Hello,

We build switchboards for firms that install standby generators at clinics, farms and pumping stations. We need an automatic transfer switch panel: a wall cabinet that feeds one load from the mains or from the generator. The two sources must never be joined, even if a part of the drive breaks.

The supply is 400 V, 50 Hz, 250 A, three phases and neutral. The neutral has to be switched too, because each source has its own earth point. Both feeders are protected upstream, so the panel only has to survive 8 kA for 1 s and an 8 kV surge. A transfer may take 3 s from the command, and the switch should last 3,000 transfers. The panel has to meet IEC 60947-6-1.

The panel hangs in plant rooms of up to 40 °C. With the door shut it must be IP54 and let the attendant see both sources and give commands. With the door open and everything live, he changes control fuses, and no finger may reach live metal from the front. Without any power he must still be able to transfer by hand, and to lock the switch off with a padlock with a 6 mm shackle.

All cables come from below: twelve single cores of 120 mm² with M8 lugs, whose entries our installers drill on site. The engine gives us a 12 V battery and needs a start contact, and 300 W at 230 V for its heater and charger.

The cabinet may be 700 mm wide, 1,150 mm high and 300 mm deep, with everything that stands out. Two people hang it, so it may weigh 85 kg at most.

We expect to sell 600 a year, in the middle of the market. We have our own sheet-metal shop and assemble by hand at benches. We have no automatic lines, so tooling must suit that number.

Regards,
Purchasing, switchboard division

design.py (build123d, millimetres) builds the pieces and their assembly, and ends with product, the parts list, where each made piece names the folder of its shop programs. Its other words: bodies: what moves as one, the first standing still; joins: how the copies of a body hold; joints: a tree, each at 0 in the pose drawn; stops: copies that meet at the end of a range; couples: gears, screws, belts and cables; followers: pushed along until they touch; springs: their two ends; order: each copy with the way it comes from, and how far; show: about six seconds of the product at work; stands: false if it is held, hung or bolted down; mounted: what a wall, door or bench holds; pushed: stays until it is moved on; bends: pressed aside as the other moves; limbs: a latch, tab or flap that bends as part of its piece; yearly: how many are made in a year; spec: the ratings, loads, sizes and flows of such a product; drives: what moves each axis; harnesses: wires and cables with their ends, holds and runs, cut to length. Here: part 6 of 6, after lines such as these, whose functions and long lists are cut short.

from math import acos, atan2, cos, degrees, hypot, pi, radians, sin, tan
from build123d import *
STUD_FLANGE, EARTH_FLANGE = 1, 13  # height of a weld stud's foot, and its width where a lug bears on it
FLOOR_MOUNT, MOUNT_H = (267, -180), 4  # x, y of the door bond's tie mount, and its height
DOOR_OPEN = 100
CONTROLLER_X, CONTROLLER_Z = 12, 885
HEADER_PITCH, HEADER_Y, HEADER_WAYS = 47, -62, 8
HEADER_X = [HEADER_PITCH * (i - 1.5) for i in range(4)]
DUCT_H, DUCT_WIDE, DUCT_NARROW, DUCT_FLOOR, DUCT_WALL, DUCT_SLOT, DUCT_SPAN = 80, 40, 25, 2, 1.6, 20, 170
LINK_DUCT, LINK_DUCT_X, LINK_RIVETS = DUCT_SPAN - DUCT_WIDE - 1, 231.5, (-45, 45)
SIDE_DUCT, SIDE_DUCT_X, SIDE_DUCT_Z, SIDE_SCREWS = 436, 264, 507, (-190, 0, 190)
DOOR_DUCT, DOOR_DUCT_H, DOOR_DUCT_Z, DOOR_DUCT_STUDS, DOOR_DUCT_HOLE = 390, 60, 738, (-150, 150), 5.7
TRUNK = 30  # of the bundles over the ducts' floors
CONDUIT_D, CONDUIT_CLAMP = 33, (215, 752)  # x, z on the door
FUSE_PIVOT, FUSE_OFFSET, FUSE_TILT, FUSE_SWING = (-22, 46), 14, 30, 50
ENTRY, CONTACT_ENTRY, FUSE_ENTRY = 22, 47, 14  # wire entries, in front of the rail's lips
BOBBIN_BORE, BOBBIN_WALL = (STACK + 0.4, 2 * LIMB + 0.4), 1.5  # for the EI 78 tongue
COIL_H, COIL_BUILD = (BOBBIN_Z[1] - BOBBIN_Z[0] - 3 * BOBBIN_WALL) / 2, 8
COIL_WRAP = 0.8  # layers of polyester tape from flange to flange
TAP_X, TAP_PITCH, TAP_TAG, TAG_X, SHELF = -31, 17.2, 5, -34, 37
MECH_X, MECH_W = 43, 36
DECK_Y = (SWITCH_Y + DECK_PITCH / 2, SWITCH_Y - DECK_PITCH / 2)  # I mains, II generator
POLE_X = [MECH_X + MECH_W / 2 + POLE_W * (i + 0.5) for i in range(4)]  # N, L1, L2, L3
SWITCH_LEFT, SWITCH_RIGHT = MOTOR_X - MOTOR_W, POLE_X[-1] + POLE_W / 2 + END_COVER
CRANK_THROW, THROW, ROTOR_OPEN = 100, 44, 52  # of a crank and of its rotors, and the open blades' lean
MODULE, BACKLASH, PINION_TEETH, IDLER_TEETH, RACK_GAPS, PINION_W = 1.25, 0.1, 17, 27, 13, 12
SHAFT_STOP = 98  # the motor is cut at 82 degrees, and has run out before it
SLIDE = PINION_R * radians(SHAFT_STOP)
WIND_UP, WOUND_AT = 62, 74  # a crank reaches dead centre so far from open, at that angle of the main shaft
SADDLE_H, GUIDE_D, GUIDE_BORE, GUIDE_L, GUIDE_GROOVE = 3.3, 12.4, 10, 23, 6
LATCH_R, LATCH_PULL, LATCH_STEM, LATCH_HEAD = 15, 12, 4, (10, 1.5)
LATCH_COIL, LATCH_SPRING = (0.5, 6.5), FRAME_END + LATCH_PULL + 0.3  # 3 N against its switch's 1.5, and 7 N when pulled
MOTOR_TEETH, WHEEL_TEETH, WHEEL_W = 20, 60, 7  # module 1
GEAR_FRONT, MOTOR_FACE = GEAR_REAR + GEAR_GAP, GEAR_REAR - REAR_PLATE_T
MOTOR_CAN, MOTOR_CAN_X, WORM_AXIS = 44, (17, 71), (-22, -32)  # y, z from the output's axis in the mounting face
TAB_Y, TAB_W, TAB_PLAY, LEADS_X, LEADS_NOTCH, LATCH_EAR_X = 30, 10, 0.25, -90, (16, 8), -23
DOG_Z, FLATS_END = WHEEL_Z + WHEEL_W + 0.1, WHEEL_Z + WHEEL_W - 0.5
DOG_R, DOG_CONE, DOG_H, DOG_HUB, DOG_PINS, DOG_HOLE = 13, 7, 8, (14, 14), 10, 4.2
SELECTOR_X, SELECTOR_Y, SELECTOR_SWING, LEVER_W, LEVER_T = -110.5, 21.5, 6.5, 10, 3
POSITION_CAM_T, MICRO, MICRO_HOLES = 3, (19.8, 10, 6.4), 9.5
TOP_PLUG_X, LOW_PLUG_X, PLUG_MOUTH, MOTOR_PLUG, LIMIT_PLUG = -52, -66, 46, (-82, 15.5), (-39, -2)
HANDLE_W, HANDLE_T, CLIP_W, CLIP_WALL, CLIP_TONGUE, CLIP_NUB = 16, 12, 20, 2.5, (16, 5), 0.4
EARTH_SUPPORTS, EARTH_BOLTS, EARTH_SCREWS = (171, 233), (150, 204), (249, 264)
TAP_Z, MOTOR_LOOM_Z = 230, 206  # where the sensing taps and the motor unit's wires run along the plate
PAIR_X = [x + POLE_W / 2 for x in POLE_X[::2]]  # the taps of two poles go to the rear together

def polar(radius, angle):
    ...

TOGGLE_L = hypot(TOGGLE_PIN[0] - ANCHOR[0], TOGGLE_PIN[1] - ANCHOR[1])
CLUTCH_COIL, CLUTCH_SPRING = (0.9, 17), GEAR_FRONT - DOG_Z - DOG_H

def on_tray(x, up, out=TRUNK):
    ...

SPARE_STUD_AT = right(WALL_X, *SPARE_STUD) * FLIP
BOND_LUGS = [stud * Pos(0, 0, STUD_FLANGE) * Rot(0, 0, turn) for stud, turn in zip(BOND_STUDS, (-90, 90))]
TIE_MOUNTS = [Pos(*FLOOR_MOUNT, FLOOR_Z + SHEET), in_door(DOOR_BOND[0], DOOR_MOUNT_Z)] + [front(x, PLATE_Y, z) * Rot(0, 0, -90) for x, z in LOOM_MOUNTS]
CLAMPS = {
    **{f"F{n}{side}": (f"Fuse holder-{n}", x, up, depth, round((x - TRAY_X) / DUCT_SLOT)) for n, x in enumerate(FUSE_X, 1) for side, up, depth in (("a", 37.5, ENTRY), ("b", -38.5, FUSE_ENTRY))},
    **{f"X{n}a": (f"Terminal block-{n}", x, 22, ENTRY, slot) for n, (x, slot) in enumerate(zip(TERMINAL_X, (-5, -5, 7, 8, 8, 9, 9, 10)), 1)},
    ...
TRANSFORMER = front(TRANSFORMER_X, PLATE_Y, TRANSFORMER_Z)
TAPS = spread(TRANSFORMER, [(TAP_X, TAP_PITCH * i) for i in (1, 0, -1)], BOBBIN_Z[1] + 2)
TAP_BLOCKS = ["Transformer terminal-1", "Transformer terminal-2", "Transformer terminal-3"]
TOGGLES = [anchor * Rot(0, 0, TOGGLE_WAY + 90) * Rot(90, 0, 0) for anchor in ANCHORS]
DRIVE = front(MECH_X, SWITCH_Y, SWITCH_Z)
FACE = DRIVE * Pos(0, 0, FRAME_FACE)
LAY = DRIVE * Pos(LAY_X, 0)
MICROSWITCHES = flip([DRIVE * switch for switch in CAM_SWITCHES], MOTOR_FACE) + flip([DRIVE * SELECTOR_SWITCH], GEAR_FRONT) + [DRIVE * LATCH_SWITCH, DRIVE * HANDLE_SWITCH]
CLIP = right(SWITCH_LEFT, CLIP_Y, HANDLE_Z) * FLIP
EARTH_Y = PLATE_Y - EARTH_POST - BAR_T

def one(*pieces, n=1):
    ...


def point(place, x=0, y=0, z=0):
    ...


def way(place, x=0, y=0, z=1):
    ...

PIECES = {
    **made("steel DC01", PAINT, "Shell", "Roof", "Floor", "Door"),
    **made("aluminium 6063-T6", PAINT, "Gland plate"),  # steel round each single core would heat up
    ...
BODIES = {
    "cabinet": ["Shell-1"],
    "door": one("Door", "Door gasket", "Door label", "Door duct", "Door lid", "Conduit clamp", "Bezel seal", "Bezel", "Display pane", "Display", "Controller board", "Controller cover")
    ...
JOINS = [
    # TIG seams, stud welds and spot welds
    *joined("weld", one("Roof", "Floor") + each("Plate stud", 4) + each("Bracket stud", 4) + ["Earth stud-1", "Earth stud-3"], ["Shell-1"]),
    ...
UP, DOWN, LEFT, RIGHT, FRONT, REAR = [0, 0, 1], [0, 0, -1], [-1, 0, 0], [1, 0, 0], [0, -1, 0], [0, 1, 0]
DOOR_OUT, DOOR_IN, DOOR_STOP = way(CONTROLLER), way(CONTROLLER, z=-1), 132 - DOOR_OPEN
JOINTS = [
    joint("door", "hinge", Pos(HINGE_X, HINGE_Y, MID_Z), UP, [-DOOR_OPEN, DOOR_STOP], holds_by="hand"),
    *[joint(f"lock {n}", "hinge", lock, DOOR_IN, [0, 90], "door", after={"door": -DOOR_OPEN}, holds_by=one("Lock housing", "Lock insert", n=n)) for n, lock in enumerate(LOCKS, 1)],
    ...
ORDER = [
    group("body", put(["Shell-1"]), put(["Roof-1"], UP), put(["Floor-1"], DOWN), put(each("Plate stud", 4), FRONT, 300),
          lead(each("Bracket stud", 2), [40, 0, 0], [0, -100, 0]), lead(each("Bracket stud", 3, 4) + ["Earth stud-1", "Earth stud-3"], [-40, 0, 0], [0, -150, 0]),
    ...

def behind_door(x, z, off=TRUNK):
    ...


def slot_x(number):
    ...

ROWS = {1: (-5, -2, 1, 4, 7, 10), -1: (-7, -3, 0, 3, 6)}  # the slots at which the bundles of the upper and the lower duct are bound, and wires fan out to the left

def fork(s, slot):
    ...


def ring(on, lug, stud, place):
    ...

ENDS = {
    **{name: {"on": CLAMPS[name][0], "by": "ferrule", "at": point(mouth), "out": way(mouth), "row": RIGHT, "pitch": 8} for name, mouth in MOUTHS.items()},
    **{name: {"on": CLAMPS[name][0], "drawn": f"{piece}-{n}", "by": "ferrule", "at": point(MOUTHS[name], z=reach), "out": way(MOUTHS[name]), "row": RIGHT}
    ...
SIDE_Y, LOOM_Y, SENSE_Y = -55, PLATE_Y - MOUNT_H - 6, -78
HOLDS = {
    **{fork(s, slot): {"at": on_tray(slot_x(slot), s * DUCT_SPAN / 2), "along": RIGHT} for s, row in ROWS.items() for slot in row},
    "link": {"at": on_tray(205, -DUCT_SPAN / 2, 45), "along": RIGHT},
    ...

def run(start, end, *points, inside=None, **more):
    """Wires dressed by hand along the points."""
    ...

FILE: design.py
def through_slot(name):
    _, x, up, depth, slot = CLAMPS[name]
    s, wall = (1 if up > 0 else -1), (DUCT_SPAN - DUCT_WIDE) / 2
    sharing = [other for other, (_, _, u, d, k) in CLAMPS.items() if (u * s > 0, d, k) == (True, depth, slot)]
    out = (57 if depth == CONTACT_ENTRY else TRUNK) + 5 * (sharing.index(name) - (len(sharing) - 1) / 2)
    bound = min(k for k in ROWS[s] if k >= slot)
    points = [(0, -3), (0, 5), (6, 17)] if bound > slot + 1 else [(0, -3), (0, 5)]
    return run(name, fork(s, bound), *[on_tray(slot_x(slot) + along, s * (wall + inward), out) for along, inward in points])


RUNS = [  # without the wires' numbered markers
    *[through_slot(name) for name in CLAMPS],
    *[run(fork(s, a), fork(s, b), inside=f"Cross duct-{n}") for n, s in ((1, 1), (2, -1)) for a, b in zip(ROWS[s], ROWS[s][1:])],
    run(fork(1, ROWS[1][-1]), "link", on_tray(LINK_DUCT_X, DUCT_SPAN / 2 - 12, 40), on_tray(LINK_DUCT_X, -DUCT_SPAN / 2, 45), inside="Link duct-1"),
    run(fork(-1, ROWS[-1][-1]), "link", inside="Cross duct-2"),
    run("transformer", fork(-1, ROWS[-1][0]), [-286, -76, 710], [-268, -73, 729], [-235, -72, 735], inside="Cross duct-2"),
    *[run(name, "transformer", [-286, *ENDS[name]["at"][1:]]) for name in ("primary", "secondary")],
    run("link", "side1", [250, -80, 747], [262, -78, 712]),
    run("side1", "body_tie", [266, -78, 712]),
    {"via": ["body_tie", 440, [272, -85, 850], [270, -140, 905], [270, -250, 870], "door_clamp"], "cover": "conduit 25"},
    run("door_clamp", "door4", behind_door(CONDUIT_CLAMP[0], DOOR_DUCT_Z - 9), behind_door(150, DOOR_DUCT_Z - 9), inside="Door duct-1"),
    *[run(f"door{n + 1}", f"door{n}", inside="Door duct-1") for n in (2, 3)],
    *[run(f"J{n}", f"door{max(n, 2)}", behind_door(x, CONTROLLER_Z + HEADER_Y, 43), *[behind_door(DUCT_SLOT * round(x / DUCT_SLOT), DOOR_DUCT_Z + z, 43) for z in (35, 0)]) for n, x in enumerate(HEADER_X, 1)],
    *[run(a, b, inside="Side duct-1") for a, b in (("side1", "side2"), ("side2", "side3"), ("side3", "foot"))],
    run("load0", "sense1", [104, -82, 425], [125, SENSE_Y, 437]),
    run("load2", "sense1", [POLE_X[2], -68, 452]),
    run("sense1", "sense2"),
    run("load3", "sense2", [POLE_X[3], -59, 453]),
    run("sense2", "side2", [SIDE_DUCT_X, SIDE_Y, 500]),
    *[run(f"S{n}", "aux", [SWITCH_RIGHT + 9, y, 400]) for n, y in enumerate(DECK_Y, 1)],
    run("aux", "side3", [SIDE_DUCT_X, SIDE_Y + 8, 407]),
    # The unfused taps have a sleeve and a way of their own, behind the installer's cables
    run("foot", "taps1", [SIDE_DUCT_X, -50, 276], [230, LOOM_Y, TAP_Z], cover="sleeve"), run("taps1", "taps0", cover="sleeve"),
    *[run(f"{source}{k}", f"{source}_pair{k // 2}", [x, y + 6, TAP_Z + 8]) for source, y in zip(("mains", "gen"), DECK_Y) for k, x in enumerate(POLE_X)],
    *[run(f"gen_pair{n}", f"mains_pair{n}", cover="sleeve") for n in (0, 1)],
    *[run(f"mains_pair{n}", f"taps{n}", [x + 4, LOOM_Y - 4, TAP_Z], cover="sleeve") for n, x in enumerate(PAIR_X)],
    run("PE2", "foot", [228, EARTH_Y - 2, EARTH_SCREWS[1]], [228, -68, EARTH_SCREWS[1]], [SIDE_DUCT_X, -60, 280]),
    run("PE1", "loom1", [222, EARTH_Y - 2, EARTH_SCREWS[0]], [218, LOOM_Y, MOTOR_LOOM_Z]),
    run("foot", "loom1", [SIDE_DUCT_X, -58, 276], [230, -58, 250], [226, LOOM_Y, MOTOR_LOOM_Z], cover="sleeve"), run("loom1", "loom0", cover="sleeve"),
    run("M", "loom0", [MECH_X + LOW_PLUG_X, -140, 250], [20, -125, 244], [35, LOOM_Y, MOTOR_LOOM_Z]),
]


def net(name, wire, amps, *stops):
    """A wire from each stop to the next; a stop without a pin has one only."""
    pins = [stop if "." in stop else f"{stop}.1" for stop in stops]
    return [[name, a, b, wire, amps] for a, b in zip(pins, pins[1:])]


# Signals share the ducts with 400 V, and are insulated for it
UNFUSED, LINE, NEUTRAL, SIGNAL, EARTH = "1.5 mm2 silicone black 600 V", "0.75 mm2 black 600 V", "1 mm2 blue 600 V", "0.5 mm2 black 600 V", "1.5 mm2 green-yellow"
WIRES = [
    *[wire for k in (1, 2, 3) for wire in net(f"MAINS_TAP_{k}", UNFUSED, 0.5, f"mains{k}", f"F{k}b") + net(f"GEN_TAP_{k}", UNFUSED, 0.5, f"gen{k}", f"F{k + 3}b")],
    *net("MAINS_N", UNFUSED, 0.5, "mains0", "T1rearb"), *net("GEN_N", UNFUSED, 0.5, "gen0", "K2coilb"), *net("GEN_N", LINE, 0.5, "K2coilb", "T1frontb"),
    *net("MAINS_L1", LINE, 0.5, "F1a", "K2L2a", "J1.1"), *net("MAINS_L2", LINE, 0.1, "F2a", "J1.3"), *net("MAINS_L3", LINE, 0.1, "F3a", "J1.5"),
    *net("GEN_L1", LINE, 0.5, "F4a", "K2L1a", "K2coila", "J2.1"), *net("GEN_L2", LINE, 0.1, "F5a", "J2.3"), *net("GEN_L3", LINE, 0.1, "F6a", "J2.5"),
    *net("MAINS_N", LINE, 0.5, "T1reara", "K2N1a", "J1.7"), *net("GEN_N", LINE, 0.5, "T1fronta", "K2N2a", "J2.7"),
    *net("MOTOR_TAP", LINE, 0.45, "K2L1b", "K2L2b", "F10b"), *net("MOTOR_L", LINE, 0.45, "F10a", "M.3"), *net("MOTOR_N", LINE, 0.45, "K2N1b", "K2N2b", "M.2"),
    *net("PE", EARTH, 0, "PE1", "M.1"), *net("PE", EARTH, 0, "PE2", "X5a"),
    *net("LOAD_TAP_2", UNFUSED, 0.24, "load2", "F8b"), *net("LOAD_TAP_3", UNFUSED, 1.5, "load3", "F9b"), *net("LOAD_N", NEUTRAL, 1.74, "load0", "X2a"), *net("LOAD_N", LINE, 1.5, "X2b", "X6a"),
    *net("LOAD_L2", LINE, 0.24, "primary.1", "X1a", "F8a"), *net("LOAD_N", LINE, 0.24, "primary.2", "X2b"), *net("LOAD_L3", LINE, 1.5, "F9a", "X3a", "X4a"),
    *net("BATTERY_IN", LINE, 1, "X7a", "F7b"), *net("+12V", LINE, 1, "F7a", "J3.1"), *net("GND", LINE, 1, "X8a", "J3.2"),
    *net("AC_TAP", UNFUSED, 1, "secondary.1", "F11b"),
    *[wire for k, (supply, coil) in enumerate((("F11a", "BATTERY"), ("secondary.2", "START_COIL")), 1) for wire in net(f"AC_{k}", SIGNAL, 1, supply, f"J3.{k + 2}") + net(coil, SIGNAL, 0.1, f"K1b.{k}", f"J3.{k + 4}")],
    *[wire for k, tier in enumerate(("reara", "fronta"), 1) for wire in net(f"START_{k}", SIGNAL, 1, f"K1a.{k}", f"T2{tier}") + net(f"ALARM_{k}", SIGNAL, 1, f"J3.{k + 6}", f"T3{tier}")],
    *[wire for k, name in enumerate(("COMMAND>GND", "GO_I", "GO_0", "GO_II"), 1) for wire in net(name, SIGNAL, 0.1, f"J4.{k}", f"M.{k + 4}")],
    *net("GND", SIGNAL, 0.1, "J4.5", "S1.1", "S2.1"), *net("ON_MAINS", SIGNAL, 0.1, "S1.2", "J4.6"), *net("ON_GEN", SIGNAL, 0.1, "S2.2", "J4.7"),
]


def in_drive(*places):
    return [point(DRIVE, *place) for place in places]


LIMITS = ("at_I", "at_0", "at_II")
LEAD_WAYS = {**dict.fromkeys(LIMITS, -90), "selector": -90, "padlock": -20, "handle": -50}  # degrees from a switch's length; the last two leave clear of gear plate and motor
CAN_Z = MOTOR_FACE + WORM_AXIS[1]
DRIVE_LEADS = {
    "name": "Motor unit", "after": "Board screw-1",
    "ends": {"armature": {"board": "Drive board-1", "ref": "J3"}, "switches": {"board": "Drive board-1", "ref": "J4"},
             "motor": {"on": "Gearmotor-1", "by": "lead", "at": point(DRIVE, -29, 0, CAN_Z), "out": UP, "row": RIGHT, "pitch": 3},
             **{name: {"on": f"Microswitch-{n}", "by": "solder", "at": point(place, 0, -MICRO[1], MICRO[2] / 2), "out": way(place, *polar(1, LEAD_WAYS[name])), "row": way(place, 1, 0, 0), "pitch": 8}
                for n, (name, place) in enumerate(zip(LEAD_WAYS, MICROSWITCHES), 1)}},
    "holds": {"tie": {"tie": "Gearmotor-1", "at": point(DRIVE, -54, 2.4, CAN_Z), "along": RIGHT}, "rear": {"at": point(DRIVE, LEADS_X, 35, -16), "along": FRONT},
              "middle": {"at": point(DRIVE, LEADS_X, 42, 24), "along": FRONT}, "notch": {"at": point(DRIVE, -88, 40, 50), "along": FRONT}},
    "runs": [run("motor", "tie", *in_drive((-29, 14, CAN_Z), (-40, 14, CAN_Z), (-46, 2.4, CAN_Z))), run("at_0", "tie", *in_drive((-31, 24, -23), (-31, 19, -35), (-44, 2.4, CAN_Z))),
             run("at_II", "tie", *in_drive((-31, -24, -16), (-24, -20, -17), (-25, -8, -24), (-34, 4, -36), (-44, 2.4, CAN_Z))),
             run("tie", "rear", *in_drive((-66, 2.4, CAN_Z), (-66, 32, -42), (LEADS_X, 35, -32))), run("at_I", "rear", *in_drive((-80, 25, -16), (-81, 28, -27), (LEADS_X, 35, -27))),
             run("rear", "middle", *in_drive((LEADS_X, 35, 8))), run("handle", "middle", *in_drive((-110, 7, -3), (-106, 28, 2), (LEADS_X, 37, 12))),
             run("selector", "middle", *in_drive((-110, -18, 28), (LEADS_X, -18, 24))),
             run("padlock", "notch", *in_drive((-27, -4, 38), (-28, -4, 67), (-36, 30, 67), (-80, 35, 66), (-86, 38, 58)), cover="sleeve"),
             run("middle", "notch"), run("notch", "armature", *in_drive((-88, 40, 56), (-88, 31, 67), (*MOTOR_PLUG, 67))), run("notch", "switches", *in_drive((-86, 38, 59), (*LIMIT_PLUG, 61)))],
    "wires": [*[wire for k, colour in ((1, "red"), (2, "black")) for wire in net(f"ARMATURE_{k}", f"AWG22 {colour}", 0.45, f"motor.{k}", f"armature.{2 * k - 1}")],
              *[wire for n, name in enumerate(LIMITS) for k, line in ((1, name.upper()), (2, "GND")) for wire in net(line, "AWG26 white", 0.1, f"{name}.{k}", f"switches.{2 * n + k}")],
              *[wire for line, *stops in (("+5V", "switches.7", "selector.1"), ("ON_MOTOR", "selector.2", "handle.1"), ("STOWED", "handle.2", "padlock.1"), ("AUTO", "padlock.2", "switches.8"))
                for wire in net(line, "AWG26 white", 0.1, *stops)]],
}


def winding_leads(coil, n, z, size, amps, nets):
    """From where a winding's ends come out of its wrap to the solder tags under its terminal."""
    side, face = 2 - n, -BOBBIN_BORE[0] / 2 - BOBBIN_WALL - COIL_BUILD - COIL_WRAP
    return {"name": f"{coil} leads", "after": "Core nut-1",
            "ends": {"coil": {"on": f"Coil wrap-{(n + 1) // 2}", "by": "lead", "at": point(TRANSFORMER, face, 5 * side, z), "out": LEFT, "row": UP, "pitch": 3},
                     "tags": {"on": TAP_BLOCKS[n - 1], "by": "solder", "at": point(TAPS[n - 1], TAG_X - TAP_X, 0, -TAP_TAG), "out": REAR, "row": UP, "pitch": 8}},
            "runs": [run("coil", "tags", point(TRANSFORMER, TAG_X, 9 * side, z), point(TRANSFORMER, TAG_X, TAP_PITCH * side, z + 4))],
            "wires": [wire for k, name in enumerate(nets, 1) for wire in net(name, size, amps, f"coil.{k}", f"tags.{k}")]}


HARNESSES = [
    DRIVE_LEADS,
    winding_leads("Primary", 1, 26, "AWG26 PTFE black 600 V", 0.24, ("LOAD_L2", "LOAD_N")),
    winding_leads("Secondary", 3, 37.5, "AWG22 PTFE red", 2.8, ("AC_TAP", "AC_2")),
    {"name": "Control", "after": "Source lug-1", "ends": ENDS, "holds": HOLDS, "runs": RUNS, "wires": WIRES},
    {"name": "Door bond", "after": "Bond lug-2", "ends": {name: ring(*one("Earth stud", "Bond lug", n=n), 6, BOND_LUGS[n - 1]) for n, name in ((1, "body"), (2, "door"))},
     "holds": {f"tie{n}": {"tie": f"Tie mount-{n}", "at": point(mount, z=MOUNT_H + 2.5), "along": way(mount, 0, 1, 0)} for n, mount in enumerate(TIE_MOUNTS[:2], 1)},
     "runs": [run("body", "tie1", [292, -140, 45], [FLOOR_MOUNT[0], -150, 16]), ["tie1", 230, [262, -215, 40], [256, -236, 95], [264, -256, 135], [287, -274, 128], "tie2"], run("tie2", "door")],
     "wires": net("PE", "6 mm2 green-yellow flex", 0, "body", "door")},
]


def stroke(n, *stages):
    """Deck n is worked through stages of the main shaft's angle, its crank's angle, and seconds."""
    return [{"move": {"transfer": (-1) ** n * shaft, f"crank {n}": crank}, "seconds": seconds, "steady": True} for shaft, crank, seconds in stages]


# The cam winds the toggle just past dead centre; from there the spring throws the crank ahead of it
CLOSING = (40, 28, 0.3), (WOUND_AT + 2, WIND_UP + 3, 0.3), (90, CRANK_THROW, 0.15)
OPENING = (73, CRANK_THROW, 0.1), (31, WIND_UP - 5, 0.35), (28, 18, 0.1), (0, 0, 0.2)

product = {
    "name": "Automatic transfer switch panel, 250 A",
    "yearly": 600,
    "pieces": PIECES,
    "bodies": BODIES,
    "joins": JOINS,
    "joints": JOINTS,
    "stops": [
        {"joint": "door", "at": -DOOR_OPEN, "between": one("Door gasket", "Shell")},
        {"joint": "door", "at": DOOR_STOP, "between": one("Door", "Body leaf")},
        *[{"joint": "transfer", "at": end, "between": one("Slide post", "Side plate")} for end in (-SHAFT_STOP, SHAFT_STOP)],
        *[{"joint": f"crank {n}", "at": end, "between": [f"Toggle pin-{n}", "Side plate-1"]} for n in (1, 2) for end in (0, CRANK_THROW)],
        *[{"joint": "selector", "at": end, "between": one("Selector stem", "Front gear plate")} for end in (0, SELECTOR_SWING)],
        {"joint": "latch", "at": LATCH_PULL, "between": ["Latch finger-1", "Mechanism frame-2"]},
    ],
    "limbs": [{"name": "clip tongue", "of": "Handle clip-1", "box": [[-11, -3, HANDLE_T - 1], [CLIP_TONGUE[0] - 10, 3, HANDLE_T + 3]], "at": point(CLIP, CLIP_TONGUE[0] - 10, 0, HANDLE_T + 1.35), "axis": UP, "range": [0, 4]}],
    "couples": [
        {"follows": "cam slide", "drive": "transfer", "ratio": -SLIDE / SHAFT_STOP, "between": one("Rack", "Main shaft")},
        {"follows": "idler", "drive": "transfer", "ratio": -PINION_TEETH / IDLER_TEETH, "between": one("Idler", "Main shaft")},
        {"follows": "lay shaft", "drive": "idler", "ratio": -IDLER_TEETH / PINION_TEETH, "between": one("Lay shaft", "Idler")},
        {"follows": "clutch wheel", "drive": "lay shaft", "ratio": 1, "between": one("Clutch wheel", "Clutch pin")},  # with the selector on manual, wheel and motor stand still
        {"follows": "motor shaft", "drive": "clutch wheel", "ratio": -WHEEL_TEETH / MOTOR_TEETH, "between": one("Motor pinion", "Clutch wheel")},
    ],
    "followers": [
        *[{"joint": f"crank {n}", "between": one("Drive pin", "Cam plate", n=n), "pushed": True} for n in (1, 2)],  # as far as dead centre; the toggle throws it on
        *[{"joint": f"deck {n}", "between": [f"Rotor-{4 * n - 3}", f"Crank-{n}"], "pushed": True} for n in (1, 2)],
        *[{"joint": f"toggle seat {n}", "between": one("Toggle seat", "Toggle pin", n=n), "pushed": True} for n in (1, 2)],
        *[{"joint": f"toggle {n}", "between": one("Toggle guide", "Toggle pin", n=n), "toward": 1} for n in (1, 2)],
        {"joint": "clip tongue", "between": one("Handle clip", "Handle"), "toward": -1},
        {"joint": "clutch", "between": one("Clutch sleeve", "Selector lever"), "toward": -1},
        *[{"joint": f"plunger {n}", "between": [f"Microswitch plunger-{n}", cam], "toward": -1} for n, cam in enumerate(3 * one("Position cam") + one("Selector stem", "Latch finger", "Handle"), 1)],
    ],
    "springs": [
        *[{"copy": f"Toggle spring-{n}", "from": [f"toggle seat {n}", point(t, z=SADDLE_H)], "to": [f"toggle {n}", point(t, z=TOGGLE_L - SADDLE_H)]} for n, t in enumerate(TOGGLES, 1)],
        {"copy": "Latch spring-1", "from": ["latch", point(FACE, 0, LATCH_R, -LATCH_SPRING)], "to": ["cabinet", point(FACE, 0, LATCH_R)]},
        {"copy": "Clutch spring-1", "from": ["clutch", point(LAY, z=DOG_Z + DOG_H)], "to": ["cabinet", point(LAY, z=DOG_Z + DOG_H + CLUTCH_SPRING)]},
    ],
    "bends": [one("Detent spring", "Selector stem")],
    "drives": [{"joint": "transfer", "by": one("Gearmotor", "Gearmotor shaft"), "rated": 10.5, "peak": 17, "speed": 120, "brake": False}],  # 5 N m, and 8 at stall, x 3 x 0.72
    "harnesses": HARNESSES,
    "order": ORDER,
    "show": [
        *stroke(1, *CLOSING, *OPENING), *stroke(2, *CLOSING),
        {"move": {"door": -DOOR_OPEN}, "seconds": 1.5},
        {"move": {"lock 1": 90, "lock 2": 90}, "seconds": 0.5},
        {"move": {"lock 1": 0, "lock 2": 0}, "seconds": 0.5},
        {"move": {"door": 0}, "seconds": 1.5},
        *stroke(2, *OPENING),
        {"move": {"selector": SELECTOR_SWING, "latch": LATCH_PULL, "fuse 5": FUSE_SWING}, "seconds": 0.75},
    ],
    "stands": False,
    "mounted": ["Shell-1"],
    "spec": {
        "volts": 400, "amps": 250, "hz": 50, "ka": 8, "bil_kv": 8, "watts_lost": 60, "cooling": "AN", "ip": 54,  # with the door shut
        "grams": 75000,
        "mates": [["Rail-1", "DIN rail"], ["Fuse holder-1", "DIN foot"], ["Contactor relay-1", "DIN foot"], ["Fuse-1", "fuse 10x38"], ["Terminal bolt-13", "stud M8"],
                  ["Terminal bolt-9", "stud M8"], ["Terminal bolt-16", "stud M8"], ["Earth stud-3", "stud M6", point(SPARE_STUD_AT, z=STUD_FLANGE), way(SPARE_STUD_AT)],
                  ["E stack-1", "EI core 78"], ["Bobbin-1", "EI bobbin 78"]],
    },
}
